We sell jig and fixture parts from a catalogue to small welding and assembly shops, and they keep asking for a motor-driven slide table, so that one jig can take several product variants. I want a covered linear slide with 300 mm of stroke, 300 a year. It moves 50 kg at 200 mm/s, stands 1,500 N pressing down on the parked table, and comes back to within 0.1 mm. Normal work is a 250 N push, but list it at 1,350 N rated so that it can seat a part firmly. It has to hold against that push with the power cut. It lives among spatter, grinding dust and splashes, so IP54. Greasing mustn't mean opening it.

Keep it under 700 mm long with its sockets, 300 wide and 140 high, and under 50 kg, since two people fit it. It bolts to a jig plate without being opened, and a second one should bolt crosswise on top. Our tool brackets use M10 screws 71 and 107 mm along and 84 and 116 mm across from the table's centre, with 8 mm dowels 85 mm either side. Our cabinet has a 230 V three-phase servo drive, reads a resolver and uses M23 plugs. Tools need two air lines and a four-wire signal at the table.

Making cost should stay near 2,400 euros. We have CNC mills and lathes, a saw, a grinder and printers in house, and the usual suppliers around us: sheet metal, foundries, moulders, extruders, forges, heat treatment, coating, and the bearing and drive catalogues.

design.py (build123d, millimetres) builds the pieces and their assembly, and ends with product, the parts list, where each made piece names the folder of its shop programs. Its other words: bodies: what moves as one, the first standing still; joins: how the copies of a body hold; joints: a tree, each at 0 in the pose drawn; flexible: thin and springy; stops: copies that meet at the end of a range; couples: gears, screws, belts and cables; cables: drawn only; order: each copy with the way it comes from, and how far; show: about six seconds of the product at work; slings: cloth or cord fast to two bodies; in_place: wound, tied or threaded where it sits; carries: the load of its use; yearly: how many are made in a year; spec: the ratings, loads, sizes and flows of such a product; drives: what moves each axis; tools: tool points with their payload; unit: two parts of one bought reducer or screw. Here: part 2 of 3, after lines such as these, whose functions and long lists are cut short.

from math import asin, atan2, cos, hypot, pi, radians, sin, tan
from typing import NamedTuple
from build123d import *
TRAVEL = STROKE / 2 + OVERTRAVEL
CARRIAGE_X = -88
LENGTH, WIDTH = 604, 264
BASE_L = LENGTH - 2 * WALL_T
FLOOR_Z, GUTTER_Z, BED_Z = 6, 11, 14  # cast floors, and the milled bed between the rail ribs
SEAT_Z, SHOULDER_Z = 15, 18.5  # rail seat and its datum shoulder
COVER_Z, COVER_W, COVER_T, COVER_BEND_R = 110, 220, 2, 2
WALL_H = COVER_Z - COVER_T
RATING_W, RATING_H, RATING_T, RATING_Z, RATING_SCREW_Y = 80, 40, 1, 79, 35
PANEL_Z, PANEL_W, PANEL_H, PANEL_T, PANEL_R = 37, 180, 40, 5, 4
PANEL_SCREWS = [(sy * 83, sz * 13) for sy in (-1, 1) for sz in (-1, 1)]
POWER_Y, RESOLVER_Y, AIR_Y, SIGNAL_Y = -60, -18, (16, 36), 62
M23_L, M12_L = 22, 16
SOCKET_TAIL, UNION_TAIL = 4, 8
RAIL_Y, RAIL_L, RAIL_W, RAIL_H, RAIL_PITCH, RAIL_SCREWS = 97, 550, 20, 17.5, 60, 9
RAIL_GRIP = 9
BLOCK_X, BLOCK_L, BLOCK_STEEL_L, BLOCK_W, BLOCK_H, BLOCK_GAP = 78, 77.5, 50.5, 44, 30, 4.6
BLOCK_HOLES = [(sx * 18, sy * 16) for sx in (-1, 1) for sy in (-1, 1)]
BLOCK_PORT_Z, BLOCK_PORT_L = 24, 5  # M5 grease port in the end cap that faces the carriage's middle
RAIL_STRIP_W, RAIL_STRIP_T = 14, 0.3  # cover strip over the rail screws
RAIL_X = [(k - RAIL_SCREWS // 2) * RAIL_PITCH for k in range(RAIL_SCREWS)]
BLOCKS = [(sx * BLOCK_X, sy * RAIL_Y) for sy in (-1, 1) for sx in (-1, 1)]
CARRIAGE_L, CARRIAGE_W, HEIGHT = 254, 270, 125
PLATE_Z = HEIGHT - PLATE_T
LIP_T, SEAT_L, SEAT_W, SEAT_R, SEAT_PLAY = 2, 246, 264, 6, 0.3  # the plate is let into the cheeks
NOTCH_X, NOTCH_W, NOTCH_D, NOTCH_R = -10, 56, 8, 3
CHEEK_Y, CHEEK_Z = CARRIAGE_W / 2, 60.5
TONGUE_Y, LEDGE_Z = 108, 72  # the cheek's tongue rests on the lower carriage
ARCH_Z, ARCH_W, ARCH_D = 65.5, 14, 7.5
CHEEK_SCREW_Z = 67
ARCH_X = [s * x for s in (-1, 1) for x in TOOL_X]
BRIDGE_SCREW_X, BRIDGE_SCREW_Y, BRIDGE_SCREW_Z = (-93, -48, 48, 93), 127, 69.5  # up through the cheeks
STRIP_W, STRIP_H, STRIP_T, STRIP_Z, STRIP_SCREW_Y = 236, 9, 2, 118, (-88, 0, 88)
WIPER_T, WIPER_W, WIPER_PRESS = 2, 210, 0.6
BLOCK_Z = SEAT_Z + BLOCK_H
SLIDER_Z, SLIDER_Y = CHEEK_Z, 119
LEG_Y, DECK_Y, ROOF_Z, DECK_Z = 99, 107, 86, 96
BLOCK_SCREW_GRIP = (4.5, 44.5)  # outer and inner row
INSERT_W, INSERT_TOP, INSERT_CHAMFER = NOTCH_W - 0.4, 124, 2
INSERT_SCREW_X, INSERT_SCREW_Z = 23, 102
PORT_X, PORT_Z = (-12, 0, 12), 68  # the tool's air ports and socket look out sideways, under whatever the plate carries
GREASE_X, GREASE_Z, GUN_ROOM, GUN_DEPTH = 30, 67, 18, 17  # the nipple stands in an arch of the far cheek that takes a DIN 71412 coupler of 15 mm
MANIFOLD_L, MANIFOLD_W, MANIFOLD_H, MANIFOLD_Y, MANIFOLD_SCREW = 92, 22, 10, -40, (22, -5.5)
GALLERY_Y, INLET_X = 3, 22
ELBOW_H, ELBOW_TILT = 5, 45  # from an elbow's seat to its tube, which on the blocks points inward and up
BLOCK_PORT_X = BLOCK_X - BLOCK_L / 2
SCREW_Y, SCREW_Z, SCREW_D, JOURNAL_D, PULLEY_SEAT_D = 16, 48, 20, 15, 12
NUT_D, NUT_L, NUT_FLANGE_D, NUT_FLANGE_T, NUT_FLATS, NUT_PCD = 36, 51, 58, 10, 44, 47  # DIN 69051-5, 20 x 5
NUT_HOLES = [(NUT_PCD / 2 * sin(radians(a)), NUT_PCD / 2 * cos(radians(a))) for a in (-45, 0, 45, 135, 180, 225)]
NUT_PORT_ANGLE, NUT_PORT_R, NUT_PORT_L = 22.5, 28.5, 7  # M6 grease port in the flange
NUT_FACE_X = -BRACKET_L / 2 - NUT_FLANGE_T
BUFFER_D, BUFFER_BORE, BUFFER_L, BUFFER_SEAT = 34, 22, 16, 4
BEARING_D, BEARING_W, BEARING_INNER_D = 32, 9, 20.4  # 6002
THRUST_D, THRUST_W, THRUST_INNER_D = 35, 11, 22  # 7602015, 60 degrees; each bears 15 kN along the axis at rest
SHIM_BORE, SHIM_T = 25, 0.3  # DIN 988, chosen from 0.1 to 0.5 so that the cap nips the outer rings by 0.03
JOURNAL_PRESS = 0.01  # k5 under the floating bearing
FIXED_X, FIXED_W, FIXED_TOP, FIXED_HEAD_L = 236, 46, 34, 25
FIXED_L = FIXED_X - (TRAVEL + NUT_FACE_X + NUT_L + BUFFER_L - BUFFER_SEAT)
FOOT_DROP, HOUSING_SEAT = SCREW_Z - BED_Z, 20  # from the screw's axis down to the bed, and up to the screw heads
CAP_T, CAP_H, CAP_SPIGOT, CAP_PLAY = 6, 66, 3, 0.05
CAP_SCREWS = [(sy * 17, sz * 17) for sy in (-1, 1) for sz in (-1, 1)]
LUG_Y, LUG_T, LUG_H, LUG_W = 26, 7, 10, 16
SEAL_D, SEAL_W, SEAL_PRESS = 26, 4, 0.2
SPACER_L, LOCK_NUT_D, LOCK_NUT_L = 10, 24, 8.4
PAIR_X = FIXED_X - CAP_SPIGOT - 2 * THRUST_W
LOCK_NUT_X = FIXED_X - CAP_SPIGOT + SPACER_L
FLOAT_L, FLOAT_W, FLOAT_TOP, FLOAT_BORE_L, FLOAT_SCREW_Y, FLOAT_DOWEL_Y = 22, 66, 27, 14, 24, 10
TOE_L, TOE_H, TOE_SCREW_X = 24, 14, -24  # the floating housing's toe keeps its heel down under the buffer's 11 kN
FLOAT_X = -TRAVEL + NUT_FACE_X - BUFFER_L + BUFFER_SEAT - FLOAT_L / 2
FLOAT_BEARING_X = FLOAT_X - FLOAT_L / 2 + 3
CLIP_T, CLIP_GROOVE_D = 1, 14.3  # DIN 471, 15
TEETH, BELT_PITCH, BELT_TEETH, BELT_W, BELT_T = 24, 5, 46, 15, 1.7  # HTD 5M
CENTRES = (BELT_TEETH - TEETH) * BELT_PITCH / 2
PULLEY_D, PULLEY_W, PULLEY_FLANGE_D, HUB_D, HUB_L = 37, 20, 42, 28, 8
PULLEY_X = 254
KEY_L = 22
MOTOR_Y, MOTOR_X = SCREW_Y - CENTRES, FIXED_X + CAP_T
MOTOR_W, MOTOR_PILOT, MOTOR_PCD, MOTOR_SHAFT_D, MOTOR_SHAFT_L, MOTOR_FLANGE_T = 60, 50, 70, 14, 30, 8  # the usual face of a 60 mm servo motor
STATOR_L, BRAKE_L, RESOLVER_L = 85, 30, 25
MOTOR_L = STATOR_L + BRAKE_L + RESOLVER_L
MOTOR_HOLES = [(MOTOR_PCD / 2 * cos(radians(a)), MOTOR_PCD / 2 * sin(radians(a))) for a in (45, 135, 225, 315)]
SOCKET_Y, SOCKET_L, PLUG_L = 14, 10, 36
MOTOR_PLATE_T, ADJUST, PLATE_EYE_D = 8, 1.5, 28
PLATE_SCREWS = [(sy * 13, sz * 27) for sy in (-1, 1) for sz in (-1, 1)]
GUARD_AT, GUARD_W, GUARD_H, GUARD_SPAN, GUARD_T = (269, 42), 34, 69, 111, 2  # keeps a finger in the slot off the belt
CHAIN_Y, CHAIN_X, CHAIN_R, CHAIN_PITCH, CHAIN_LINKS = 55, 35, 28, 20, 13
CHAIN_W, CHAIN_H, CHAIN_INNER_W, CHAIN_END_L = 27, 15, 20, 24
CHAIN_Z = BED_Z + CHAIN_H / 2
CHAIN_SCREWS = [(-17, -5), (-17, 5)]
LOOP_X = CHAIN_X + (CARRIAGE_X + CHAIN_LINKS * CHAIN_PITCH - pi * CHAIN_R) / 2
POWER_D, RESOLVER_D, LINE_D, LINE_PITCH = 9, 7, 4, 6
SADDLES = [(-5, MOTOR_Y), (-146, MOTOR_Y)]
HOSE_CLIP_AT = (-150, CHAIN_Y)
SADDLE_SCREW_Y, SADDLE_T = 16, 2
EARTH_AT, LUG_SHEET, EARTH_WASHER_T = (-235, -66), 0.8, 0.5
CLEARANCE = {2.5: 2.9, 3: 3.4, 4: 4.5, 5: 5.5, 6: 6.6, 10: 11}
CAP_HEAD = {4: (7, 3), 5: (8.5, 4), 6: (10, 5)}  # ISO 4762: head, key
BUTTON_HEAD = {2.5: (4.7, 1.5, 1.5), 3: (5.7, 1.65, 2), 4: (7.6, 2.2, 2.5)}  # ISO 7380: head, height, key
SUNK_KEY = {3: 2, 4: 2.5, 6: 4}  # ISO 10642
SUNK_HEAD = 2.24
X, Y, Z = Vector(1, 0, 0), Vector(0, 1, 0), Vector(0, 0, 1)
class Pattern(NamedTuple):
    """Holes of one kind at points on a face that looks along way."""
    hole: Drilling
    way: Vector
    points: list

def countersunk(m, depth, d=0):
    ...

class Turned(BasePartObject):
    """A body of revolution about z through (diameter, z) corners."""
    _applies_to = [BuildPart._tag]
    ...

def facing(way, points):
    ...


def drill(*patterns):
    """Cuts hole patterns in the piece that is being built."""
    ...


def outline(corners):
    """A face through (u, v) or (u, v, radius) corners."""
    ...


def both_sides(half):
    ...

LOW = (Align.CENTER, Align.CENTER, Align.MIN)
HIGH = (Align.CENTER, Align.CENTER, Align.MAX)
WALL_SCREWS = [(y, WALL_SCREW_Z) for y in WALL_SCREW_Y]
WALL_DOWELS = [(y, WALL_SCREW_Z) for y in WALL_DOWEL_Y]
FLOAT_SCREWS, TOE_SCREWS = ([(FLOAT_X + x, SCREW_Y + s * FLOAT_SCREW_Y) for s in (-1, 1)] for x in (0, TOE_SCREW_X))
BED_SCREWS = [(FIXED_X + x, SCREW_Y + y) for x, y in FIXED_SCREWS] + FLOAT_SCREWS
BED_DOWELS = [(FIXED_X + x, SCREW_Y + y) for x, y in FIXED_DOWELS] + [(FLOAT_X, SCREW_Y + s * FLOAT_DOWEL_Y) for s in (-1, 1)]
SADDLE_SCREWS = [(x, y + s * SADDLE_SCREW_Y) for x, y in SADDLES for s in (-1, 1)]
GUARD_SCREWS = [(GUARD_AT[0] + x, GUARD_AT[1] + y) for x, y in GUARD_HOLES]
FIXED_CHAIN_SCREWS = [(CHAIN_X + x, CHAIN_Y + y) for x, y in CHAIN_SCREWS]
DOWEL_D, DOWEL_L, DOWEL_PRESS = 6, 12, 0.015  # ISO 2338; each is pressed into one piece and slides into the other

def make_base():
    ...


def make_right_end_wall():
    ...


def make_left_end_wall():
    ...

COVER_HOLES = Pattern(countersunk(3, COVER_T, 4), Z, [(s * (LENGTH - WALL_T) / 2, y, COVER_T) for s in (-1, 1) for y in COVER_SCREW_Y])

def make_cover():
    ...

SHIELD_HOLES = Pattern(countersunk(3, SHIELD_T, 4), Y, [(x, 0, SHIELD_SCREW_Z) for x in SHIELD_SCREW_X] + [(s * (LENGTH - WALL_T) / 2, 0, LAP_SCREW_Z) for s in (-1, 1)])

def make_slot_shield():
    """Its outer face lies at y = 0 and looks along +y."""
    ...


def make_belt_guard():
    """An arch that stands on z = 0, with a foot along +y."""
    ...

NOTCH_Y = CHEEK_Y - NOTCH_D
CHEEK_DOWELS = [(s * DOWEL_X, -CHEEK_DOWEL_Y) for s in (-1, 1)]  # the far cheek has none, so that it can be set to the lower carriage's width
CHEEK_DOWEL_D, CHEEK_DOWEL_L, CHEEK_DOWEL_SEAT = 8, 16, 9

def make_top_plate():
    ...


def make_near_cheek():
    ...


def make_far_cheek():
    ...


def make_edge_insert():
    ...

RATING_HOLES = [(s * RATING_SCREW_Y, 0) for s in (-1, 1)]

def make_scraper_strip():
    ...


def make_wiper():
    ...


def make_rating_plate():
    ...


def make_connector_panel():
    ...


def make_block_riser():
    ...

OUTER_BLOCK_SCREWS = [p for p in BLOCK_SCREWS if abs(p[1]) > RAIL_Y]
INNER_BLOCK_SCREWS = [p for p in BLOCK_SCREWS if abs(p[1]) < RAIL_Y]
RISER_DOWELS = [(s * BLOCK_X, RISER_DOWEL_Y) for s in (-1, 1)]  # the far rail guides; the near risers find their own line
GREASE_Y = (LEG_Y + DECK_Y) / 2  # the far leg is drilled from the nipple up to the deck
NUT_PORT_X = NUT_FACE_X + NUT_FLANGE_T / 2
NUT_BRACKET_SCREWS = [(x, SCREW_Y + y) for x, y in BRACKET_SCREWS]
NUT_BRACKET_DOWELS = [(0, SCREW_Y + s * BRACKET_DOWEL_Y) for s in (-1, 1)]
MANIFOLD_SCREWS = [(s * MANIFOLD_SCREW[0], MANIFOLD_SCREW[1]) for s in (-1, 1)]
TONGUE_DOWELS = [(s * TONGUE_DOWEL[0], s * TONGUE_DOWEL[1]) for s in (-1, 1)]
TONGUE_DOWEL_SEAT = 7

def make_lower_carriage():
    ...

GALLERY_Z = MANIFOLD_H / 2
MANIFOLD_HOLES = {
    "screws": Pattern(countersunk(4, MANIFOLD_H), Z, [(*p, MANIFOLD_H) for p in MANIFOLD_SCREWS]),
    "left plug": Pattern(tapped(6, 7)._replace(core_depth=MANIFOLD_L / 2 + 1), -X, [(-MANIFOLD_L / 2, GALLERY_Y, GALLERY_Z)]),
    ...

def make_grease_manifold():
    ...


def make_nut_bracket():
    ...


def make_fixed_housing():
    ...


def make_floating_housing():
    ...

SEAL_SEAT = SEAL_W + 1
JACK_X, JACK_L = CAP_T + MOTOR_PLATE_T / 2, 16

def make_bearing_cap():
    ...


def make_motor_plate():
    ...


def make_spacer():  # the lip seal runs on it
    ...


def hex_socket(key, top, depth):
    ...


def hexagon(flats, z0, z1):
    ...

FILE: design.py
def shank(m, length):
    return [(0, -length), (0.8 * m, -length), (m, 0.1 * m - length)]


def make_cap_screw(m, length):
    head, key = CAP_HEAD[m]
    with BuildPart() as screw:
        Turned(*shank(m, length), (m, 0), (head, 0), (head, 0.9 * m), (head - 0.2 * m, m), (0, m))
        hex_socket(key, m, 0.55 * m)
    return screw.part


def make_sunk_screw(m, length):
    with BuildPart() as screw:
        Turned(*shank(m, length), (m, (1 - SUNK_HEAD) * m / 2), (SUNK_HEAD * m, 0), (0, 0))
        hex_socket(SUNK_KEY[m], 0, 0.44 * m)
    return screw.part


def make_button_screw(m, length):
    head, height, key = BUTTON_HEAD[m]
    with BuildPart() as screw:
        with BuildSketch(Plane.XZ):
            with BuildLine():
                Polyline((0.65 * key, height), (0, height), *[(d / 2, z) for d, z in shank(m, length)], (m / 2, 0), (head / 2, 0), (head / 2, 0.15 * height))
                RadiusArc((head / 2, 0.15 * height), (0.65 * key, height), -0.6 * head)
            make_face()
        revolve(axis=Axis.Z)
        hex_socket(key, height, 0.6 * height)
    return screw.part


def make_jack_screw():
    with BuildPart() as screw:
        Turned(*shank(5, JACK_L), (5, 0), (0, 0))
        hexagon(8, 0, 3.5)
    return screw.part


def make_set_screw(m, length):
    with BuildPart() as screw:
        Turned(*shank(m, length), (m, 0), (0, 0))
        hex_socket(m / 2, 0, min(0.4 * length, 3))
    return screw.part


def make_ring(bore, outside, width, edge=0):
    with BuildPart() as ring:
        Cylinder(outside / 2, width, align=LOW)
        if edge:
            chamfer(ring.edges().filter_by(GeomType.CIRCLE), edge)
        if bore:
            Hole(bore / 2)
    return ring.part


def make_thin_nut():
    with BuildPart() as nut:
        hexagon(8, 0, 2.5)
        Hole(2.5)
    return nut.part


def rail_section(gap):
    w, h = RAIL_W / 2 + gap, RAIL_H + gap
    return outline(both_sides([(w - 0.5, 0), (w, 0.5), (w, 6), (w - 3, 8.5), (w - 3, 10.5), (w, 13), (w, h - 2), (w - 2, h)]))


def make_rail():
    with BuildPart() as rail:
        with BuildSketch(Plane.YZ):
            add(rail_section(0))
        extrude(amount=RAIL_L / 2, both=True)
        with Locations(*[(x, 0, RAIL_H) for x in RAIL_X]):
            CounterBoreHole(3, 4.75, RAIL_H - RAIL_GRIP)
        with Locations((0, 0, RAIL_H)):
            Box(RAIL_L, RAIL_STRIP_W, RAIL_STRIP_T, align=HIGH, mode=Mode.SUBTRACT)
    return rail.part


def make_rail_strip():
    with BuildPart() as strip:
        Box(RAIL_L, RAIL_STRIP_W, RAIL_STRIP_T, align=HIGH)
        with GridLocations(RAIL_L + RAIL_STRIP_T, 0, 2, 1):  # the ends are bent down over the rail's
            Box(RAIL_STRIP_T, RAIL_STRIP_W, 3, align=HIGH)
    return strip.part


BLOCK_THREAD = 6


def make_block():
    with BuildPart() as block:
        with Locations((0, 0, BLOCK_GAP)):
            Box(BLOCK_STEEL_L, BLOCK_W, BLOCK_H - BLOCK_GAP, align=LOW)
            Box(BLOCK_L, BLOCK_W - 1, BLOCK_H - BLOCK_GAP - 0.5, align=LOW)  # end caps and wipers
        with facing(X, [(BLOCK_L / 2, 0, BLOCK_PORT_Z)]):
            Hole(2.5, BLOCK_PORT_L)
        with BuildSketch(Plane.YZ):
            add(rail_section(0.03))
        extrude(amount=BLOCK_L, both=True, mode=Mode.SUBTRACT)
        with Locations(*[(*p, BLOCK_H) for p in BLOCK_HOLES]):
            Hole(2.5, BLOCK_THREAD)
    return block.part


def key_seat(width, floor, z):
    """A keyway for a DIN 6885 A key on the +y side of a shaft along z."""
    with BuildSketch(Plane.XZ.offset(-floor), mode=Mode.PRIVATE) as way:
        with Locations((0, z)):
            SlotOverall(KEY_L, width, rotation=90)
    extrude(way.sketch, amount=-width, mode=Mode.SUBTRACT)


SCREW_KEY = (4, PULLEY_SEAT_D / 2 - 2.5, PULLEY_X + 16)  # width, floor from the axis, middle
MOTOR_KEY = (5, MOTOR_SHAFT_D / 2 - 3, 16)


def make_ball_screw():
    """Along z, which is the base's x."""
    start, seat_end, end = FLOAT_BEARING_X - 4, FLOAT_BEARING_X + BEARING_W, PULLEY_X + PULLEY_W + HUB_L
    groove = FLOAT_BEARING_X - CLIP_T - 0.1
    with BuildPart() as screw:
        Turned((0, start), (JOURNAL_D - 1, start), (JOURNAL_D, start + 0.5), (JOURNAL_D, groove), (CLIP_GROOVE_D, groove), (CLIP_GROOVE_D, FLOAT_BEARING_X),
               (JOURNAL_D + JOURNAL_PRESS, FLOAT_BEARING_X), (JOURNAL_D + JOURNAL_PRESS, seat_end), (SCREW_D, seat_end), (SCREW_D, PAIR_X),
               (JOURNAL_D, PAIR_X), (JOURNAL_D, PULLEY_X - 0.5), (JOURNAL_D - 1, PULLEY_X), (PULLEY_SEAT_D, PULLEY_X), (PULLEY_SEAT_D, end - 0.5), (PULLEY_SEAT_D - 1, end), (0, end))
        key_seat(*SCREW_KEY)
    return screw.part


NUT_PORT_WAY = Vector(-sin(radians(NUT_PORT_ANGLE)), cos(radians(NUT_PORT_ANGLE)))
NUT_PORT = NUT_PORT_WAY * NUT_PORT_R + Z * NUT_FLANGE_T / 2


def make_ball_nut():
    with BuildPart() as nut:
        with BuildSketch():
            Circle(NUT_FLANGE_D / 2)
            Rectangle(NUT_FLATS, NUT_FLANGE_D, mode=Mode.INTERSECT)
            with Locations(*NUT_HOLES):
                Circle(CLEARANCE[6] / 2, mode=Mode.SUBTRACT)
        extrude(amount=NUT_FLANGE_T)
        Cylinder(NUT_D / 2, NUT_L, align=LOW)
        chamfer(nut.edges().sort_by(Axis.Z)[-1], 0.5)
        Hole(SCREW_D / 2 + 0.03)
        with facing(NUT_PORT_WAY, [NUT_PORT]):
            Turned((0, 1), (9, 1), (9, 0), (6, 0), (6, -NUT_PORT_L), (2, -NUT_PORT_L), (2, SCREW_D / 2 - 1 - NUT_PORT_R), (0, SCREW_D / 2 - 1 - NUT_PORT_R), mode=Mode.SUBTRACT)
    return nut.part


def make_outer_ring(outside, width, inner):
    seal, land = inner + 0.2, outside - 5
    with BuildPart() as ring:
        Turned((seal, 0.5), (land, 0.5), (land, 0), (outside - 0.6, 0), (outside, 0.3), (outside, width - 0.3), (outside - 0.6, width),
               (land, width), (land, width - 0.5), (seal, width - 0.5))
    return ring.part


def make_lock_nut():
    with BuildPart() as nut:
        Turned((JOURNAL_D, 0), (21, 0), (LOCK_NUT_D, 1), (LOCK_NUT_D, LOCK_NUT_L), (JOURNAL_D, LOCK_NUT_L))
        with PolarLocations(LOCK_NUT_D / 2, 4):
            Box(4, 4, 2 * LOCK_NUT_L, mode=Mode.SUBTRACT)
    return nut.part


def make_circlip():
    with BuildPart() as clip:
        with BuildSketch():
            with Locations((0, -0.4)):
                Circle(9.1)
            with Locations((-2.6, 8.6), (2.6, 8.6)):
                Circle(1.8)
                Circle(0.85, mode=Mode.SUBTRACT)
            Circle(CLIP_GROOVE_D / 2, mode=Mode.SUBTRACT)
            Rectangle(1.4, 12, align=(Align.CENTER, Align.MIN), mode=Mode.SUBTRACT)
        extrude(amount=CLIP_T)
    return clip.part


def make_key(width):
    with BuildPart() as key:
        with BuildSketch(Plane.XZ):
            SlotOverall(KEY_L, width, rotation=90)
        extrude(amount=-width)
    return key.part


def make_pulley(bore, key, flanged):
    """Teeth from z = 0, the hub above them, keyway and set screw toward +y."""
    width, floor, _ = key
    with BuildPart() as pulley:
        with BuildSketch():
            Circle(PULLEY_D / 2)
            with PolarLocations(PULLEY_D / 2, TEETH):
                SlotCenterToCenter(1, 3.2, mode=Mode.SUBTRACT)
        extrude(amount=PULLEY_W)
        if flanged:
            with Locations((0, 0, 0), (0, 0, PULLEY_W - 1.5)):
                Cylinder(PULLEY_FLANGE_D / 2, 1.5, align=LOW)
        Cylinder(HUB_D / 2, PULLEY_W + HUB_L, align=LOW)
        Hole(bore / 2)
        Box(width, floor + width + 0.3, PULLEY_W + HUB_L, align=(Align.CENTER, Align.MIN, Align.MIN), mode=Mode.SUBTRACT)
        with facing(Y, [(0, HUB_D / 2, PULLEY_W + HUB_L / 2)]):
            Hole(2, HUB_D / 2 - floor)
    return pulley.part


def make_belt():
    with BuildPart() as belt:
        with BuildSketch():
            SlotCenterToCenter(CENTRES, PULLEY_D + 2 * BELT_T)
            SlotCenterToCenter(CENTRES, PULLEY_D, mode=Mode.SUBTRACT)
            with GridLocations(BELT_PITCH, PULLEY_D - 1, 7, 2):  # teeth of the free runs
                Circle(1.5)
        extrude(amount=BELT_W / 2, both=True)
    return belt.part


def motor_body(z0, z1):
    with BuildSketch(Plane.XY.offset(z0), mode=Mode.PRIVATE) as section:
        RectangleRounded(MOTOR_W, MOTOR_W, 5)
        with Locations(*[(1.2 * x, 1.2 * y) for x, y in MOTOR_HOLES]):  # room for the flange screws
            RectangleRounded(20, 20, 4, mode=Mode.SUBTRACT)
    extrude(section.sketch, amount=z1 - z0)


ROTOR_D, ROTOR_SHAFT_D, BRAKE_DISC_D = 30, 12, 42


def make_motor_stator():
    """Flange face at z = 0, shaft toward +z."""
    with BuildPart() as stator:
        with BuildSketch():
            RectangleRounded(MOTOR_W, MOTOR_W, 4)
            with Locations(*MOTOR_HOLES):
                Circle(CLEARANCE[5] / 2, mode=Mode.SUBTRACT)
        extrude(amount=-MOTOR_FLANGE_T)
        motor_body(-STATOR_L, -MOTOR_FLANGE_T)
        Cylinder(MOTOR_PILOT / 2, 3, align=LOW)
        Turned((0, 3), (MOTOR_SHAFT_D + 0.1, 3), (MOTOR_SHAFT_D + 0.1, -17.9), (ROTOR_D + 1, -17.9), (ROTOR_D + 1, -72.1),
               (ROTOR_SHAFT_D + 0.1, -72.1), (ROTOR_SHAFT_D + 0.1, -STATOR_L), (0, -STATOR_L), mode=Mode.SUBTRACT)
    return stator.part


def make_motor_rotor():
    disc, rear = -STATOR_L - 6, -STATOR_L - BRAKE_L
    with BuildPart() as rotor:
        Turned((0, MOTOR_SHAFT_L), (MOTOR_SHAFT_D - 1, MOTOR_SHAFT_L), (MOTOR_SHAFT_D, MOTOR_SHAFT_L - 0.5), (MOTOR_SHAFT_D, -18), (ROTOR_D, -18), (ROTOR_D, -72),
               (ROTOR_SHAFT_D, -72), (ROTOR_SHAFT_D, disc), (BRAKE_DISC_D, disc), (BRAKE_DISC_D, disc - 4), (ROTOR_SHAFT_D, disc - 4),
               (ROTOR_SHAFT_D, rear - 2), (20, rear - 2), (20, rear - 16), (0, rear - 16))
        key_seat(*MOTOR_KEY)
    return rotor.part


def make_motor_brake():
    with BuildPart() as brake:
        motor_body(-BRAKE_L, 0)
        Turned((0, 0), (ROTOR_SHAFT_D + 4, 0), (ROTOR_SHAFT_D + 4, -5.8), (BRAKE_DISC_D + 1, -5.8), (BRAKE_DISC_D + 1, -10.2),
               (ROTOR_SHAFT_D + 1, -10.2), (ROTOR_SHAFT_D + 1, -BRAKE_L), (0, -BRAKE_L), mode=Mode.SUBTRACT)
    return brake.part


MOTOR_SOCKETS = [(-SOCKET_Y, 17), (SOCKET_Y, 12)]  # place and thread of the power and the resolver socket


def make_motor_resolver():
    with BuildPart() as resolver:
        motor_body(-RESOLVER_L, 0)
        Cylinder(10.4, 18, align=HIGH, mode=Mode.SUBTRACT)
        for x, d in MOTOR_SOCKETS:
            with Locations((x, 0, -RESOLVER_L)):
                Cylinder(d / 2, SOCKET_L, align=HIGH)
    return resolver.part


def make_plug(thread, cable):
    """Its mouth at z = 0, the cable toward +z."""
    with BuildPart() as plug:
        Turned((thread, 0), (thread + 4, 0), (thread + 4, 12), (thread + 1, 13), (thread + 1, PLUG_L - 8), (cable + 3, PLUG_L), (cable, PLUG_L),
               (cable, PLUG_L - 8), (0, PLUG_L - 8), (0, SOCKET_L - 2), (thread, SOCKET_L - 2))
    return plug.part


def make_panel_socket(thread, collar, nose, length, pins, feed_through=False):
    """The collar bears on z = 0; keyed shell and pins toward +z. A feed-through has a second shell at its back."""
    with BuildPart() as socket:
        tail = -PANEL_T - SOCKET_TAIL
        Turned((0, tail), (thread - 1, tail), (thread, tail + 0.5), (thread, 0), (nose, 0), (nose, length), (nose - 3, length), (nose - 3, 6), (0, 6))
        hexagon(collar, 0, 5)
        if feed_through:
            with Locations((0, 0, tail)):
                Cylinder(nose / 2, SOCKET_L, align=HIGH)
        with Locations((0, 0, 6)):
            with PolarLocations(nose / 4, pins):
                Cylinder(nose / 32, length - 10, align=LOW)
            with Locations((0, nose / 2 - 1.5)):
                Box(1.5, 2, length - 7, align=LOW)
    return socket.part


def make_air_union():
    with BuildPart() as union:
        tail = -PANEL_T - UNION_TAIL
        Turned((LINE_D, tail), (11, tail), (12, tail + 0.5), (12, 0), (12, 11), (8, 11), (8, 12.5), (13, 12.5), (13, 14.5), (6, 14.5), (6, 2), (LINE_D, 2))
        hexagon(14, 0, 4)
        Hole(LINE_D / 2)
    return union.part


BARB_L, BARB_THREAD = 10, 3.5


def make_hose_nipple():
    """Its thread runs down from z = 0; the hose joins it from +z."""
    with BuildPart() as nipple:
        Turned((0, -BARB_THREAD), (5, -BARB_THREAD), (5, 0), (2.8, 0), (2.8, BARB_L - 2), (3.4, BARB_L - 2), (2.6, BARB_L), (0, BARB_L))
        hexagon(7, 0, 3)
        Hole(0.9)
    return nipple.part


def make_tool_socket():
    """Screwed in from behind: its thread and mouth run down from z = 0, the cable leaves toward +z."""
    with BuildPart() as socket:
        Turned((0, -7), (5.5, -7), (5.5, -1), (8, -1), (8, -NOTCH_D), (10, -NOTCH_D), (10, 0), (8, 0), (8, BARB_L - 3), (6, BARB_L), (0, BARB_L))
        hexagon(11, 0, 3)
    return socket.part


FITTING_L, ELBOW_L, FITTING_THREAD = 12, 12, 4


def make_straight_fitting(m, bore):
    with BuildPart() as fitting:
        Turned((bore, -FITTING_THREAD), (m, -FITTING_THREAD), (m, 0), (8, 0), (8, FITTING_L - 2), (7, FITTING_L), (LINE_D, FITTING_L), (LINE_D, 3), (bore, 3))
    return fitting.part


def make_elbow():
    """Thread down from z = 0, the tube along +x."""
    with BuildPart() as elbow:
        Turned((0, -FITTING_THREAD), (5, -FITTING_THREAD), (5, 0), (8.4, 0), (8.4, 9), (7, 10), (0, 10))
        with facing(X, [(0, 0, ELBOW_H)]):
            Cylinder(3.9, ELBOW_L, align=LOW)
        with facing(X, [(ELBOW_L, 0, ELBOW_H)]):
            Hole(LINE_D / 2, 8)
            Hole(1, ELBOW_L + 1.5)
        with facing(-Z, [(0, 0, -FITTING_THREAD)]):
            Hole(0.9, FITTING_THREAD + ELBOW_H)
    return elbow.part


def make_grease_nipple():
    with BuildPart() as nipple:
        Turned((0, -5), (6, -5), (6, 0), (5, 0), (5, 5.5), (4.5, 6.5), (6.5, 8), (4.5, 11), (0, 11))
        hexagon(7, 0, 3)
    return nipple.part


def make_saddle():
    inside = SADDLE_SCREW_Y - 7
    with BuildPart() as saddle:
        with BuildSketch(Plane.YZ):
            add(outline(both_sides([(inside, POWER_D, 1), (inside, 0), (SADDLE_SCREW_Y + 5, 0), (SADDLE_SCREW_Y + 5, SADDLE_T),
                                    (inside + SADDLE_T, SADDLE_T), (inside + SADDLE_T, POWER_D + SADDLE_T, 3)])))
        extrude(amount=5, both=True)
        with Locations((0, -SADDLE_SCREW_Y), (0, SADDLE_SCREW_Y)):
            Hole(CLEARANCE[4] / 2)
    return saddle.part


def make_hose_clip():
    with BuildPart() as clip:
        with Locations((3, 0, 0)):
            Box(20, 22, CHAIN_FLOOR, align=LOW)
        with BuildSketch(Plane.YZ.offset(6)):
            Rectangle(22, CHAIN_H / 2 + 1.5, align=(Align.CENTER, Align.MIN))
            with Locations(*[(k * LINE_PITCH, CHAIN_H / 2) for k in (-1, 0, 1)]):
                Circle(LINE_D / 2, mode=Mode.SUBTRACT)
        extrude(amount=7)
        drill(Pattern(countersunk(4, CHAIN_FLOOR), Z, [(0, 0, CHAIN_FLOOR)]))
    return clip.part


def make_earth_lug():
    with BuildPart() as lug:
        with BuildSketch():
            Circle(4)
            Rectangle(14, 4, align=(Align.MIN, Align.CENTER))
            Circle(2.15, mode=Mode.SUBTRACT)
        extrude(amount=LUG_SHEET)
        with facing(X, [(8, 0, 2.3)]):
            Cylinder(2.2, 6, align=LOW)
            Cylinder(1.3, 6, align=LOW, mode=Mode.SUBTRACT)
    return lug.part


def chain_point(s):
    """(x, z) at length s along the chain from its fixed end."""
    lower = LOOP_X - CHAIN_X
    turn = min(max(s - lower, 0) / CHAIN_R, pi)
    return min(s, lower) + CHAIN_R * sin(turn) - max(s - lower - pi * CHAIN_R, 0), CHAIN_R * (1 - cos(turn))


def make_drag_chain():
    joints = [Vector(x, 0, z) for x, z in map(chain_point, range(0, CHAIN_LINKS * CHAIN_PITCH + 1, CHAIN_PITCH))]
    with BuildPart() as chain:
        for k, (a, b) in enumerate(zip(joints, joints[1:])):
            cheek = (CHAIN_W - CHAIN_INNER_W) / 2 - (0.8 if k % 2 else 1.6)
            link = Plane(origin=(a + b) / 2, x_dir=b - a, z_dir=Y)
            with BuildSketch(link.offset(CHAIN_INNER_W / 2), link.offset(-CHAIN_INNER_W / 2 - cheek)):
                SlotCenterToCenter((b - a).length, CHAIN_H - (0 if k % 2 else 0.4))
            extrude(amount=cheek)
            with BuildSketch(link):
                with GridLocations(0, CHAIN_H - 2.6, 1, 2):
                    Rectangle(9, 2)
            extrude(amount=CHAIN_INNER_W / 2 + 1, both=True)
    return chain.part


CHAIN_FLOOR = 4
CHAIN_HANG = ROOF_Z - CHAIN_Z - 2 * CHAIN_R


def make_chain_bracket(moving):
    """Its pivot at the origin, its floor toward -z."""
    drop = CHAIN_HANG if moving else CHAIN_H / 2
    with BuildPart() as bracket:
        with Locations((-CHAIN_END_L, 0, -drop)):
            Box(CHAIN_END_L + 4, CHAIN_W, drop + CHAIN_H / 2, align=(Align.MIN, Align.CENTER, Align.MIN))
        with Locations((0, 0, CHAIN_FLOOR - drop)):
            Box(4 * CHAIN_END_L, CHAIN_INNER_W, 2 * CHAIN_H, align=LOW, mode=Mode.SUBTRACT)
        Box(CHAIN_H + 1, CHAIN_W - 3.2, 2 * CHAIN_H, mode=Mode.SUBTRACT)
        with BuildSketch(Plane.YZ.offset(-CHAIN_H / 2 - 1)):  # strain relief
            with Locations((0, -drop)):
                Rectangle(CHAIN_W, drop + 1.5, align=(Align.CENTER, Align.MIN))
            with GridLocations(LINE_PITCH, 0, 3, 1):
                Circle(LINE_D / 2, mode=Mode.SUBTRACT)
        extrude(amount=-3.5)
        if moving:  # threaded bushes, for screws from above the deck
            with Locations(*[(*p, CHAIN_FLOOR - drop) for p in CHAIN_SCREWS]):
                Hole(2, CHAIN_FLOOR)
        else:
            drill(Pattern(countersunk(4, CHAIN_FLOOR), Z, [(*p, CHAIN_FLOOR - drop) for p in CHAIN_SCREWS]))
    return bracket.part


# ================================================================ assembly

def at(point, way=Z, across=None):
    """Places a piece's origin at the point and its z along way."""
    return Plane(origin=point, x_dir=across, z_dir=way).location


def on_carriage(x, y, z):
    return CARRIAGE_X + x, y, z


def on_screw(x, way=X):
    """On the ball screw's axis, with the piece's y up."""
    return at((x, SCREW_Y, SCREW_Z), way, Y * way.X)


def on_motor(x, way=X):
    return at((x, MOTOR_Y, SCREW_Z), way, Y * way.X)


def on_panel(y):
    return at((PANEL_X, y, PANEL_Z), -X, -Y)


SIDES = (-1, 1)
PANEL_X = -LENGTH / 2 - PANEL_T
SOCKET_BACK, UNION_BACK = SOCKET_TAIL - LENGTH / 2, UNION_TAIL - LENGTH / 2
MOTOR_REAR = MOTOR_X - MOTOR_L
LINE_Z = DECK_Z + GALLERY_Z
MANIFOLD_PORTS = [(Vector(on_carriage(x, MANIFOLD_Y + y, LINE_Z)), p.way) for p in (MANIFOLD_HOLES["near ports"], MANIFOLD_HOLES["far ports"]) for x, y, _ in p.points]
BLOCK_ELBOWS = [(Vector(on_carriage(sx * BLOCK_PORT_X, sy * RAIL_Y, SEAT_Z + BLOCK_PORT_Z)), X * -sx, Z.rotate(Axis.X, sy * ELBOW_TILT)) for sy in SIDES for sx in SIDES]
INLET_ELBOW = (Vector(on_carriage(GREASE_X, GREASE_Y, DECK_Z)), Z, -Y)  # seat, way and tube
INLET_AT = Vector(on_carriage(INLET_X, MANIFOLD_Y + MANIFOLD_W / 2, LINE_Z))
NUT_FITTING_WAY = Vector(0, NUT_PORT_WAY.X, NUT_PORT_WAY.Y)
NUT_FITTING_AT = Vector(on_carriage(NUT_PORT_X, SCREW_Y, SCREW_Z)) + NUT_FITTING_WAY * NUT_PORT_R
SCREW_SET_L, MOTOR_SET_L = 6, 5

if __name__ == "__main__":
    rail, block, dowel, big_dowel = make_rail(), make_block(), make_ring(0, DOWEL_D, DOWEL_L, 0.6), make_ring(0, CHEEK_DOWEL_D, CHEEK_DOWEL_L, 0.8)
    strip, wiper, buffer = make_scraper_strip(), make_wiper(), make_ring(BUFFER_BORE, BUFFER_D, BUFFER_L, 0.5)
    inner_ring, outer_ring = make_ring(JOURNAL_D, THRUST_INNER_D, THRUST_W), make_outer_ring(THRUST_D, THRUST_W, THRUST_INNER_D)
    air_union, nipple, fitting, elbow, saddle = make_air_union(), make_hose_nipple(), make_straight_fitting(5, 0.8), make_elbow(), make_saddle()
    m5x10, m5x16, m5x18, m5x20, m5x25, m5x50 = (make_cap_screw(5, n) for n in (10, 16, 18, 20, 25, 50))
    m6x20, m6x25, m6x50, m6x65 = (make_cap_screw(6, n) for n in (20, 25, 50, 65))
    sunk_m3x10, sunk_m3x14, sunk_m4x12, sunk_m4x14, sunk_m4x16, sunk_m6x25 = (make_sunk_screw(*s) for s in ((3, 10), (3, 14), (4, 12), (4, 14), (4, 16), (6, 25)))
    button_m2, button_m3x8, button_m4x8, button_m4x12 = (make_button_screw(*s) for s in ((2.5, 6), (3, 8), (4, 8), (4, 12)))
    washer, slot_shield, riser, rail_strip, plug = make_ring(5.3, 10, 1), make_slot_shield(), make_block_riser(), make_rail_strip(), make_set_screw(6, 5)
    assembly = Compound(children=[
        Location() * make_base(),  # Base-1
        Location((BASE_L / 2, 0, 0)) * make_right_end_wall(),  # Right end wall-1
        Location((-BASE_L / 2, 0, 0)) * make_left_end_wall(),  # Left end wall-1
        *[at((s * (BASE_L - DOWEL_L) / 2, *p), X * s) * dowel for s in SIDES for p in WALL_DOWELS],  # Wall dowel
        *[at((LENGTH / 2, *p), X) * sunk_m6x25 for p in WALL_SCREWS],  # Right wall screw
        *[at((-LENGTH / 2, *p), -X) * sunk_m6x25 for p in WALL_SCREWS],  # Left wall screw
        Location((0, 0, WALL_H)) * make_cover(),  # Cover-1
        *[at((x, y, COVER_Z)) * sunk_m3x10 for x, y, _ in COVER_HOLES.points],  # Cover screw
        at((-LENGTH / 2, 0, RATING_Z), -X, -Y) * make_rating_plate(),  # Rating plate-1
        *[at((-LENGTH / 2 - RATING_T, y, RATING_Z), -X) * button_m2 for y, _ in RATING_HOLES],  # Rating plate screw
        at((-LENGTH / 2, 0, PANEL_Z), -X, Y) * make_connector_panel(),  # Connector panel-1
        *[at((PANEL_X, y, PANEL_Z + z), -X) * button_m4x12 for y, z in PANEL_SCREWS],  # Panel screw
        on_panel(POWER_Y) * make_panel_socket(20, 25, 23, M23_L, 6),  # Power socket-1
        on_panel(RESOLVER_Y) * make_panel_socket(20, 25, 23, M23_L, 12),  # Resolver socket-1
        on_panel(SIGNAL_Y) * make_panel_socket(16, 19, 12, M12_L, 4, feed_through=True),  # Signal socket-1
        at((SOCKET_BACK + 2, SIGNAL_Y, PANEL_Z), X) * make_plug(12, LINE_D),  # Signal plug-1
        *[on_panel(y) * air_union for y in AIR_Y],  # Air union
        *[at((0, s * WIDTH / 2, 0), Z, X * s) * slot_shield for s in SIDES],  # Slot shield
        *[at((x, s * WIDTH / 2, z), Y * s) * sunk_m3x10 for s in SIDES for x, _, z in SHIELD_HOLES.points],  # Shield screw
        *[at((0, s * RAIL_Y, SEAT_Z), Z, X) * rail for s in SIDES],  # Rail

        *[at((x, s * RAIL_Y, SEAT_Z + RAIL_GRIP)) * m5x18 for s in SIDES for x in RAIL_X],  # Rail screw
        *[Location((0, s * RAIL_Y, SEAT_Z + RAIL_H)) * rail_strip for s in SIDES],  # Rail strip
        *[at(on_carriage(x, y, SEAT_Z), Z, X * -x) * block for x, y in BLOCKS],  # Block
        *[at(on_carriage(x, y, BLOCK_Z), Z, X * y) * riser for x, y in BLOCKS],  # Block riser
        *[at(on_carriage(*p, ROOF_Z - DOWEL_L / 2)) * dowel for p in RISER_DOWELS],  # Riser dowel
        *[at((*p, BED_Z - DOWEL_L / 2)) * dowel for p in BED_DOWELS],  # Housing dowel
        Location((FIXED_X, SCREW_Y, SCREW_Z)) * make_fixed_housing(),  # Fixed housing-1
        Location((FLOAT_X, SCREW_Y, SCREW_Z)) * make_floating_housing(),  # Floating housing-1
        *[at((*p, SCREW_Z + HOUSING_SEAT)) * m6x65 for p in BED_SCREWS],  # Housing screw
        *[at((*p, BED_Z + TOE_H)) * m6x25 for p in TOE_SCREWS],  # Toe screw
        on_screw(FLOAT_X + FLOAT_L / 2 - BUFFER_SEAT) * buffer,  # Buffer-1
        on_screw(FIXED_X - FIXED_L + BUFFER_SEAT, -X) * buffer,  # Buffer-2
        on_screw(0) * make_ball_screw(),  # Ball screw-1
        on_screw(CARRIAGE_X + NUT_FACE_X) * make_ball_nut(),  # Ball nut-1
        on_screw(PAIR_X - SHIM_T) * make_ring(SHIM_BORE, THRUST_D - 0.1, SHIM_T),  # Bearing shim-1
        *[on_screw(PAIR_X + k * THRUST_W) * inner_ring for k in (0, 1)],  # Fixed bearing inner ring
        *[on_screw(PAIR_X + k * THRUST_W) * outer_ring for k in (0, 1)],  # Fixed bearing outer ring
        on_screw(FLOAT_BEARING_X) * make_ring(JOURNAL_D, BEARING_INNER_D, BEARING_W),  # Floating bearing inner ring-1
        on_screw(FLOAT_BEARING_X) * make_outer_ring(BEARING_D, BEARING_W, BEARING_INNER_D),  # Floating bearing outer ring-1
        on_screw(FLOAT_BEARING_X - CLIP_T) * make_circlip(),  # Circlip-1
        Location((FIXED_X, SCREW_Y, SCREW_Z)) * make_bearing_cap(),  # Bearing cap-1
        *[at((MOTOR_X, SCREW_Y + y, SCREW_Z + z), X) * sunk_m4x12 for y, z in CAP_SCREWS],  # Cap screw
        on_screw(FIXED_X - CAP_SPIGOT + SEAL_SEAT - SEAL_W) * make_ring(SCREW_D - SEAL_PRESS, SEAL_D + SEAL_PRESS, SEAL_W, 0.3),  # Shaft seal-1
        on_screw(FIXED_X - CAP_SPIGOT) * make_spacer(),  # Spacer-1
        on_screw(LOCK_NUT_X) * make_lock_nut(),  # Lock nut-1
        on_screw(SCREW_KEY[2]) * Pos(0, SCREW_KEY[1]) * make_key(SCREW_KEY[0]),  # Screw key-1
        on_screw(PULLEY_X) * make_pulley(PULLEY_SEAT_D, SCREW_KEY, False),  # Screw pulley-1
        at((PULLEY_X + PULLEY_W + HUB_L / 2, SCREW_Y, SCREW_Z + sum(SCREW_KEY[:2]) + SCREW_SET_L)) * make_set_screw(4, SCREW_SET_L),  # Screw pulley set screw-1
        Location((MOTOR_X, SCREW_Y, SCREW_Z)) * make_motor_plate(),  # Motor plate-1
        *[at((MOTOR_X + MOTOR_PLATE_T, SCREW_Y + y, SCREW_Z + z), X) * washer for y, z in PLATE_SCREWS],  # Motor plate washer
        *[at((MOTOR_X + MOTOR_PLATE_T + 1, SCREW_Y + y, SCREW_Z + z), X) * m5x25 for y, z in PLATE_SCREWS],  # Motor plate screw
        at((FIXED_X + JACK_X, SCREW_Y + FIXED_W / 2 + JACK_L, SCREW_Z), Y, Z) * make_jack_screw(),  # Jack screw-1
        at((FIXED_X + JACK_X, SCREW_Y + LUG_Y + LUG_T, SCREW_Z), Y, Z) * make_thin_nut(),  # Jack nut-1
        on_motor(MOTOR_X) * make_motor_stator(),  # Motor stator-1
        on_motor(MOTOR_X) * make_motor_rotor(),  # Motor rotor-1
        on_motor(MOTOR_X - STATOR_L) * make_motor_brake(),  # Motor brake-1
        on_motor(MOTOR_X - STATOR_L - BRAKE_L) * make_motor_resolver(),  # Motor resolver-1
        *[at((MOTOR_X - MOTOR_FLANGE_T, MOTOR_Y + y, SCREW_Z + z), -X) * m5x16 for y, z in MOTOR_HOLES],  # Motor screw
        on_motor(MOTOR_X + MOTOR_KEY[2]) * Pos(0, MOTOR_KEY[1]) * make_key(MOTOR_KEY[0]),  # Motor key-1
        on_motor(PULLEY_X + PULLEY_W, -X) * make_pulley(MOTOR_SHAFT_D, MOTOR_KEY, True),  # Motor pulley-1
        at((PULLEY_X - HUB_L / 2, MOTOR_Y, SCREW_Z + sum(MOTOR_KEY[:2]) + MOTOR_SET_L)) * make_set_screw(4, MOTOR_SET_L),  # Motor pulley set screw-1
        at((PULLEY_X + PULLEY_W / 2, SCREW_Y - CENTRES / 2, SCREW_Z), X, Y) * make_belt(),  # Belt-1
        Location((*GUARD_AT, BED_Z)) * make_belt_guard(),  # Belt guard-1
        *[at((*p, BED_Z + GUARD_T)) * button_m4x8 for p in GUARD_SCREWS],  # Guard screw
        at((MOTOR_REAR - 2, MOTOR_Y - SOCKET_Y, SCREW_Z), -X) * make_plug(MOTOR_SOCKETS[0][1], POWER_D),  # Power plug-1
        at((MOTOR_REAR - 2, MOTOR_Y + SOCKET_Y, SCREW_Z), -X) * make_plug(MOTOR_SOCKETS[1][1], RESOLVER_D),  # Resolver plug-1
        *[at((*p, BED_Z), Z, X) * saddle for p in SADDLES],  # Cable saddle
        Location((*HOSE_CLIP_AT, BED_Z)) * make_hose_clip(),  # Hose clip-1
        at((*HOSE_CLIP_AT, BED_Z + CHAIN_FLOOR)) * sunk_m4x12,  # Hose clip screw-1
        *[at((*p, BED_Z + SADDLE_T)) * button_m4x8 for p in SADDLE_SCREWS],  # Saddle screw
        at((*EARTH_AT, BED_Z), Z, -X) * make_earth_lug(),  # Earth lug-1
        at((*EARTH_AT, BED_Z + LUG_SHEET)) * make_ring(4.3, 8, EARTH_WASHER_T),  # Earth washer-1
        at((*EARTH_AT, BED_Z + LUG_SHEET + EARTH_WASHER_T)) * button_m4x8,  # Earth screw-1
        Location((CHAIN_X, CHAIN_Y, CHAIN_Z)) * make_drag_chain(),  # Drag chain-1
        Location((CHAIN_X, CHAIN_Y, CHAIN_Z)) * make_chain_bracket(False),  # Fixed chain bracket-1
        *[at((*p, BED_Z + CHAIN_FLOOR)) * sunk_m4x12 for p in FIXED_CHAIN_SCREWS],  # Fixed chain screw
        at(on_carriage(CHAIN_X, CHAIN_Y, CHAIN_Z + 2 * CHAIN_R), -Z, X) * make_chain_bracket(True),  # Moving chain bracket-1
        *[at(on_carriage(*p, DECK_Z)) * sunk_m4x14 for p in FIXED_CHAIN_SCREWS],  # Moving chain screw
        Location(on_carriage(0, SCREW_Y, SCREW_Z)) * make_nut_bracket(),  # Nut bracket-1
        *[at(on_carriage(NUT_FACE_X, SCREW_Y + y, SCREW_Z + z), -X) * m6x20 for y, z in NUT_HOLES],  # Nut screw
        *[at(on_carriage(*p, ROOF_Z - DOWEL_L / 2)) * dowel for p in NUT_BRACKET_DOWELS],  # Bracket dowel
        Location(on_carriage(0, 0, SLIDER_Z)) * make_lower_carriage(),  # Lower carriage-1
        *[at(on_carriage(*p, DECK_Z)) * m6x20 for p in NUT_BRACKET_SCREWS],  # Bracket screw
        *[at(on_carriage(*p, BLOCK_Z + BLOCK_SCREW_GRIP[0])) * m5x10 for p in OUTER_BLOCK_SCREWS],  # Outer block screw
        *[at(on_carriage(*p, BLOCK_Z + BLOCK_SCREW_GRIP[1])) * m5x50 for p in INNER_BLOCK_SCREWS],  # Inner block screw
        Location(on_carriage(0, MANIFOLD_Y, DECK_Z)) * make_grease_manifold(),  # Grease manifold-1
        *[at(on_carriage(x, MANIFOLD_Y + y, DECK_Z + MANIFOLD_H)) * sunk_m4x16 for x, y in MANIFOLD_SCREWS],  # Manifold screw
        at(on_carriage(GREASE_X, SLIDER_Y, GREASE_Z), Y, X) * make_grease_nipple(),  # Grease nipple-1
        *[at(on_carriage(s * MANIFOLD_L / 2, MANIFOLD_Y + GALLERY_Y, LINE_Z), X * s) * plug for s in SIDES],  # Manifold plug
        at(INLET_AT, Y) * make_straight_fitting(6, 2),  # Inlet fitting-1
        *[at(p, way) * fitting for p, way in MANIFOLD_PORTS],  # Grease fitting
        *[at(*place) * elbow for place in (*BLOCK_ELBOWS, INLET_ELBOW)],  # Grease elbow
        at(NUT_FITTING_AT, NUT_FITTING_WAY) * make_straight_fitting(6, 2),  # Nut grease fitting-1
        *[at(on_carriage(*p, LEDGE_Z - TONGUE_DOWEL_SEAT)) * dowel for p in TONGUE_DOWELS],  # Tongue dowel
        at(on_carriage(0, -CHEEK_Y, CHEEK_Z), Z, -X) * make_near_cheek(),  # Near cheek-1
        Location(on_carriage(0, CHEEK_Y, CHEEK_Z)) * make_far_cheek(),  # Far cheek-1
        *[at(on_carriage(x, s * (CHEEK_Y - ARCH_D), CHEEK_SCREW_Z), Y * s) * m5x20 for s in SIDES for x in ARCH_X],  # Cheek screw
        *[at(on_carriage(*p, PLATE_Z - CHEEK_DOWEL_SEAT)) * big_dowel for p in CHEEK_DOWELS],  # Plate dowel
        Location(on_carriage(0, 0, PLATE_Z)) * make_top_plate(),  # Top plate-1
        *[at(on_carriage(x, s * BRIDGE_SCREW_Y, BRIDGE_SCREW_Z), -Z) * m6x50 for s in SIDES for x in BRIDGE_SCREW_X],  # Plate screw
        Location(on_carriage(NOTCH_X, CHEEK_Y, INSERT_TOP)) * make_edge_insert(),  # Edge insert-1
        *[at(on_carriage(NOTCH_X + s * INSERT_SCREW_X, CHEEK_Y, INSERT_SCREW_Z), Y) * sunk_m3x14 for s in SIDES],  # Insert screw
        at(on_carriage(NOTCH_X + PORT_X[2], NOTCH_Y, PORT_Z), -Y, X) * make_tool_socket(),  # Tool socket-1
        *[at(on_carriage(NOTCH_X + x, NOTCH_Y, PORT_Z), -Y, X) * nipple for x in PORT_X[:2]],  # Hose nipple
        *[at(on_carriage(s * SEAT_L / 2, 0, STRIP_Z), X * s, Y * s) * wiper for s in SIDES],  # Wiper
        *[at(on_carriage(s * (SEAT_L / 2 + WIPER_T), 0, STRIP_Z), X * s, Y * s) * strip for s in SIDES],  # Scraper strip
        *[at(on_carriage(s * CARRIAGE_L / 2, y, STRIP_Z), X * s) * button_m3x8 for s in SIDES for y in STRIP_SCREW_Y],  # Scraper screw
    ])


# ================================================================ product

def copies(name, count, first=1):
    return [f"{name}-{k}" for k in range(first, first + count)]


def made(folder, material, finish):
    return {"folder": folder, "material": material, "finish": finish}


def thread(male, d, pitch, start, end):
    return {"male": male, "d": d, "pitch": pitch, "from": list(start), "to": list(end)}


def put(names, way, travel):
    return {"put": [names] if isinstance(names, str) else names, "from": list(way), "travel": travel}


def run(d, finish, *points):
    return {"d": d, "finish": finish, "through": [[body, list(p), list(way)] for body, p, way in points]}


LINE_BEND = 3 * LINE_D + 1


def motor_cable(d, y, side):
    lane, z = MOTOR_Y + side * (SADDLE_SCREW_Y - 7 - d / 2), BED_Z + d / 2
    return [("frame", (SOCKET_BACK, y, PANEL_Z), X), ("frame", (SADDLES[1][0] - 8, lane, z), X), ("frame", (SADDLES[0][0] + 5, lane, z), X),
            ("frame", (MOTOR_REAR - 2 - PLUG_L, MOTOR_Y + side * SOCKET_Y, SCREW_Z), X)]


def service_line(start_x, start_y, lane):
    """From the panel past the floating housing, through the drag chain, over the shield and under the skirt to its port. The outer lane turns off first."""
    x, y, top, r = NOTCH_X + PORT_X[lane + 1], CHAIN_Y + lane * LINE_PITCH, CHAIN_Z + 2 * CHAIN_R, LINE_BEND
    arch = Vector(on_carriage(x, NOTCH_Y - BARB_L - 2 * r, PORT_Z + r))
    angle = atan2(arch.Z - top, arch.Y - y) + asin(r / hypot(arch.Z - top, arch.Y - y))
    climb = Vector(0, cos(angle), sin(angle))
    frame = [((start_x, start_y, PANEL_Z), X), ((FLOAT_X - FLOAT_L / 2 - 5, y + 3, PANEL_Z), X), ((FLOAT_X + FLOAT_L / 2, y + 3, PANEL_Z), X), ((HOSE_CLIP_AT[0], y, CHAIN_Z), X),
             ((CHAIN_X - CHAIN_END_L, y, CHAIN_Z), X), ((LOOP_X, y, CHAIN_Z), X), ((LOOP_X + CHAIN_R, y, CHAIN_Z + CHAIN_R), Z), ((LOOP_X, y, top), -X)]
    carriage = [(on_carriage(CHAIN_X, y, top), -X), (on_carriage(x + r, y, top), -X), (Vector(on_carriage(x, y, top)) + climb * r, climb),
                (arch + X.cross(climb) * r, climb), (arch + Z * r, Y), (arch + Y * r, -Z), (on_carriage(x, NOTCH_Y - BARB_L, PORT_Z), Y)]
    return [("frame", *p) for p in frame] + [("carriage", *p) for p in carriage]


def tube_end(seat_at, way, tube):
    return seat_at + way * ELBOW_H + tube * ELBOW_L


def block_line(port, way, elbow):
    """From the manifold across the deck, down through it, and into a block's elbow."""
    end, r, tilt = tube_end(*elbow), LINE_BEND, radians(ELBOW_TILT)
    foot = end - way * r * (1 - cos(tilt)) + Z * r * sin(tilt)
    corner = Vector(foot.X, foot.Y, LINE_Z)
    return [(port + way * FITTING_L, way), (corner - way * r, way), (corner - Z * r, -Z), (foot, -Z), (end, -elbow[2])]


GREASE_LINES = [[(tube_end(*INLET_ELBOW), -Y), (INLET_AT + Y * FITTING_L, -Y)],
                *[block_line(*port, elbow) for port, elbow in zip(MANIFOLD_PORTS, BLOCK_ELBOWS)],
                [(MANIFOLD_PORTS[-1][0] + Y * FITTING_L, Y), (NUT_FITTING_AT + NUT_FITTING_WAY * FITTING_L, -NUT_FITTING_WAY)]]
PAINT, GREY, BLACK, STEEL = "#dcdcdc paint", "#979797 paint", "blackened steel", "steel"
ALUMINIUM = "aluminium 6061-T6"
GUIDE = "profile rail guide size 20, 550 mm rail with cover strip and two sealed blocks 44 x 30, light preload"
BALL_SCREW = "ball screw 20 x 5, 500 long, with preloaded flanged nut, wipers and machined ends"
MOTOR = "AC servo motor 400 W 230 V 1.27 Nm 3000 rpm, IP65, 60 mm flange, with 24 V 1.3 Nm brake, resolver and PTC thermal protector"
CHAIN = "drag chain 20 x 10 inside, R28, 13 links that open, with clip-on strain-relief end brackets, one with M4 bushes"
ANGULAR = "ball screw support bearing 7602015 2RS, angular contact 60 degrees, 15 x 35 x 11"
DEEP_GROOVE = "deep groove ball bearing 6002 2RS, 15 x 32 x 9"
LEFT_END, RIGHT_END = -TRAVEL - CARRIAGE_X, TRAVEL - CARRIAGE_X
UP, RATED = (0, 0, 1), 1350

product = {
    "name": "Covered linear positioner, horizontal module, 300 mm stroke",
    "yearly": 300,
    "pieces": {
        "Base": made("base", "cast iron", "#c4c4c4 paint"),
        "Right end wall": made("right_end_wall", ALUMINIUM, "#c4c4c4 paint"),
        "Left end wall": made("left_end_wall", ALUMINIUM, "#c4c4c4 paint"),
        "Cover": made("cover", "steel DC01", PAINT),
        "Slot shield": made("slot_shield", "steel DC01", "#c4c4c4 paint"),
        "Belt guard": made("belt_guard", "steel DC01", "zinc steel"),
        "Rating plate": made("rating_plate", "aluminium 5052-H32", "aluminium"),
        "Connector panel": made("connector_panel", ALUMINIUM, "aluminium"),
        "Top plate": made("top_plate", "steel C45", BLACK),
        "Near cheek": made("near_cheek", ALUMINIUM, GREY),
        "Far cheek": made("far_cheek", ALUMINIUM, GREY),
        "Edge insert": made("edge_insert", ALUMINIUM, "aluminium"),
        "Scraper strip": made("scraper_strip", "stainless steel 304", "stainless steel"),
        "Wiper": made("wiper", "felt", "dark grey felt"),
        "Lower carriage": made("lower_carriage", ALUMINIUM, GREY),
        "Block riser": made("block_riser", ALUMINIUM, "aluminium"),
        "Grease manifold": made("grease_manifold", "brass C360", "brass"),
        "Nut bracket": made("nut_bracket", "steel C45", BLACK),
        "Fixed housing": made("fixed_housing", "steel C45", BLACK),
        "Floating housing": made("floating_housing", "steel C45", BLACK),
        "Bearing cap": made("bearing_cap", "steel C45", BLACK),
        "Motor plate": made("motor_plate", "mild steel S235", "zinc steel"),
        "Spacer": made("spacer", "steel C45", STEEL),
        "Rail": {"bought": GUIDE, "material": "steel", "finish": STEEL, "grams": 1215},
        "Rail strip": {"bought": GUIDE, "material": "stainless spring steel 301", "finish": STEEL, "flexible": True, "grams": 18},
        "Block": {"bought": GUIDE, "material": "steel", "finish": STEEL, "grams": 300,
                  "threads": [*[thread(False, 5, 0.8, (*p, BLOCK_H), (*p, BLOCK_H - BLOCK_THREAD)) for p in BLOCK_HOLES],
                              thread(False, 5, 0.8, (BLOCK_L / 2, 0, BLOCK_PORT_Z), (BLOCK_L / 2 - BLOCK_PORT_L, 0, BLOCK_PORT_Z))]},
        "Ball screw": {"bought": BALL_SCREW, "material": "steel", "finish": STEEL, "grams": 1020, "threads": [thread(True, JOURNAL_D, 1, (0, 0, PULLEY_X), (0, 0, LOCK_NUT_X - 2))]},
        "Ball nut": {"bought": BALL_SCREW, "material": "steel", "finish": STEEL, "grams": 350, "threads": [thread(False, 6, 1, NUT_PORT, NUT_PORT - NUT_PORT_WAY * NUT_PORT_L)]},
        "Bearing shim": {"bought": "shim ring DIN 988 25 x 35 x 0.3", "material": "steel", "finish": STEEL, "grams": 1},
        "Fixed bearing inner ring": {"bought": ANGULAR, "material": "steel", "finish": STEEL, "grams": 17},
        "Fixed bearing outer ring": {"bought": ANGULAR, "material": "steel", "finish": STEEL, "grams": 33},
        "Floating bearing inner ring": {"bought": DEEP_GROOVE, "material": "steel", "finish": STEEL, "grams": 10},
        "Floating bearing outer ring": {"bought": DEEP_GROOVE, "material": "steel", "finish": STEEL, "grams": 20},
        "Circlip": {"bought": "circlip DIN 471 15 x 1", "material": "spring steel", "finish": BLACK, "flexible": True, "grams": 1},
        "Lock nut": {"bought": "self-locking bearing nut GUK M15 x 1", "material": "steel", "finish": BLACK, "grams": 17, "threads": [thread(False, JOURNAL_D, 1, (0, 0, 0), (0, 0, LOCK_NUT_L))]},
        "Shaft seal": {"bought": "lip seal G 20 x 26 x 4, NBR", "material": "rubber NBR", "finish": "black rubber", "grams": 2},
        "Buffer": {"bought": "polyurethane buffer ring 34 x 22 x 16, 95 Shore A, 2400 N/mm", "material": "TPU", "finish": "#d9a521 plastic", "grams": 10},
        "Screw key": {"bought": "parallel key DIN 6885 A 4 x 4 x 22", "material": "steel", "finish": STEEL, "grams": 3},
        "Motor key": {"bought": "parallel key DIN 6885 A 5 x 5 x 22", "material": "steel", "finish": STEEL, "grams": 4},
        **{name: {"bought": f"timing pulley HTD 24-5M-15 {kind} flanges, bore {bore} with keyway", "material": "steel", "finish": STEEL, "grams": 170,
                  "threads": [thread(False, 4, 0.7, (0, HUB_D / 2, PULLEY_W + HUB_L / 2), (0, sum(key[:2]) + 0.3, PULLEY_W + HUB_L / 2))]}
           for name, kind, bore, key in (("Screw pulley", "without", PULLEY_SEAT_D, SCREW_KEY), ("Motor pulley", "with", MOTOR_SHAFT_D, MOTOR_KEY))},
        "Belt": {"bought": "timing belt HTD 230-5M-15", "material": "rubber CR", "finish": "black rubber", "grams": 14},
        "Motor stator": {"bought": MOTOR, "material": "steel", "finish": "black paint", "grams": 900},
        "Motor rotor": {"bought": MOTOR, "material": "steel", "finish": STEEL, "grams": 400},
        "Motor brake": {"bought": MOTOR, "material": "steel", "finish": "dark grey paint", "grams": 400},
        "Motor resolver": {"bought": MOTOR, "material": "aluminium", "finish": "black paint", "grams": 180,
                           "threads": [thread(True, d, 1, (x, 0, -RESOLVER_L), (x, 0, -RESOLVER_L - SOCKET_L)) for x, d in MOTOR_SOCKETS]},
        **{name: {"bought": what, "material": "brass", "finish": "nickel", "grams": grams, "threads": [thread(False, d, 1, (0, 0, 0), (0, 0, SOCKET_L - 2))]}
           for name, what, grams, (_, d) in zip(("Power plug", "Resolver plug"), ("keyed M17 power plug, 7 poles, 630 V 14 A, IP67", "keyed M12 signal plug, 8 poles, 30 V 2 A, IP67"), (45, 20), MOTOR_SOCKETS)},
        **{name: {"bought": what, "material": "brass", "finish": "nickel", "grams": grams, "threads": [thread(True, d, 1.5, (0, 0, 0), (0, 0, -PANEL_T - SOCKET_TAIL))]}
           for name, what, grams, d in (("Power socket", "keyed M23 power panel socket, 6 poles, 630 V 28 A, IP67, back potted on its cable", 60, 20),
                                        ("Resolver socket", "keyed M23 signal panel socket, 12 poles, 160 V 7 A, IP67, back potted on its cable", 55, 20))},
        "Signal socket": {"bought": "keyed M12 panel feed-through, 4 poles, 60 V 4 A, IP67", "material": "brass", "finish": "nickel", "grams": 28,
                          "threads": [thread(True, 16, 1.5, (0, 0, 0), (0, 0, -PANEL_T - SOCKET_TAIL)),
                                      thread(True, 12, 1, (0, 0, -PANEL_T - SOCKET_TAIL), (0, 0, -PANEL_T - SOCKET_TAIL - SOCKET_L))]},
        "Signal plug": {"bought": "keyed M12 signal plug, 4 poles, 60 V 4 A, IP67", "material": "brass", "finish": "nickel", "grams": 20,
                        "threads": [thread(False, 12, 1, (0, 0, 0), (0, 0, SOCKET_L - 2))]},
        "Air union": {"bought": "push-in bulkhead union 6 to 4 mm, M12 x 1", "material": "PBT-GF30", "finish": "#2f5fc4 plastic", "grams": 10,
                      "threads": [thread(True, 12, 1, (0, 0, 0), (0, 0, -PANEL_T - UNION_TAIL))]},
        "Tool socket": {"bought": "keyed M8 panel socket for rear mounting, 4 poles, 30 V 3 A, IP67, back potted on its cable", "material": "brass", "finish": "nickel", "grams": 6,
                        "threads": [thread(True, 10, 0.75, (0, 0, 0), (0, 0, -NOTCH_D))]},
        "Hose nipple": {"bought": "barbed nipple M5 with sealing face, for 4 x 2.5 hose", "material": "brass", "finish": "nickel", "grams": 1.7, "threads": [thread(True, 5, 0.8, (0, 0, 0), (0, 0, -BARB_THREAD))]},
        "Grease fitting": {"bought": "metering fitting M5 for a 4 mm grease line, 0.8 restrictor", "material": "brass", "finish": "nickel", "grams": 3, "threads": [thread(True, 5, 0.8, (0, 0, 0), (0, 0, -FITTING_THREAD))]},
        "Grease elbow": {"bought": "swivel grease line elbow M5, 4 mm", "material": "brass", "finish": "nickel", "grams": 6, "threads": [thread(True, 5, 0.8, (0, 0, 0), (0, 0, -FITTING_THREAD))]},
        **{name: {"bought": "straight grease line fitting M6, 4 mm", "material": "brass", "finish": "nickel", "grams": 3, "threads": [thread(True, 6, 1, (0, 0, 0), (0, 0, -FITTING_THREAD))]}
           for name in ("Nut grease fitting", "Inlet fitting")},
        "Grease nipple": {"bought": "grease nipple DIN 71412 A M6", "material": "steel", "finish": "zinc steel", "grams": 3, "threads": [thread(True, 6, 1, (0, 0, 0), (0, 0, -5))]},
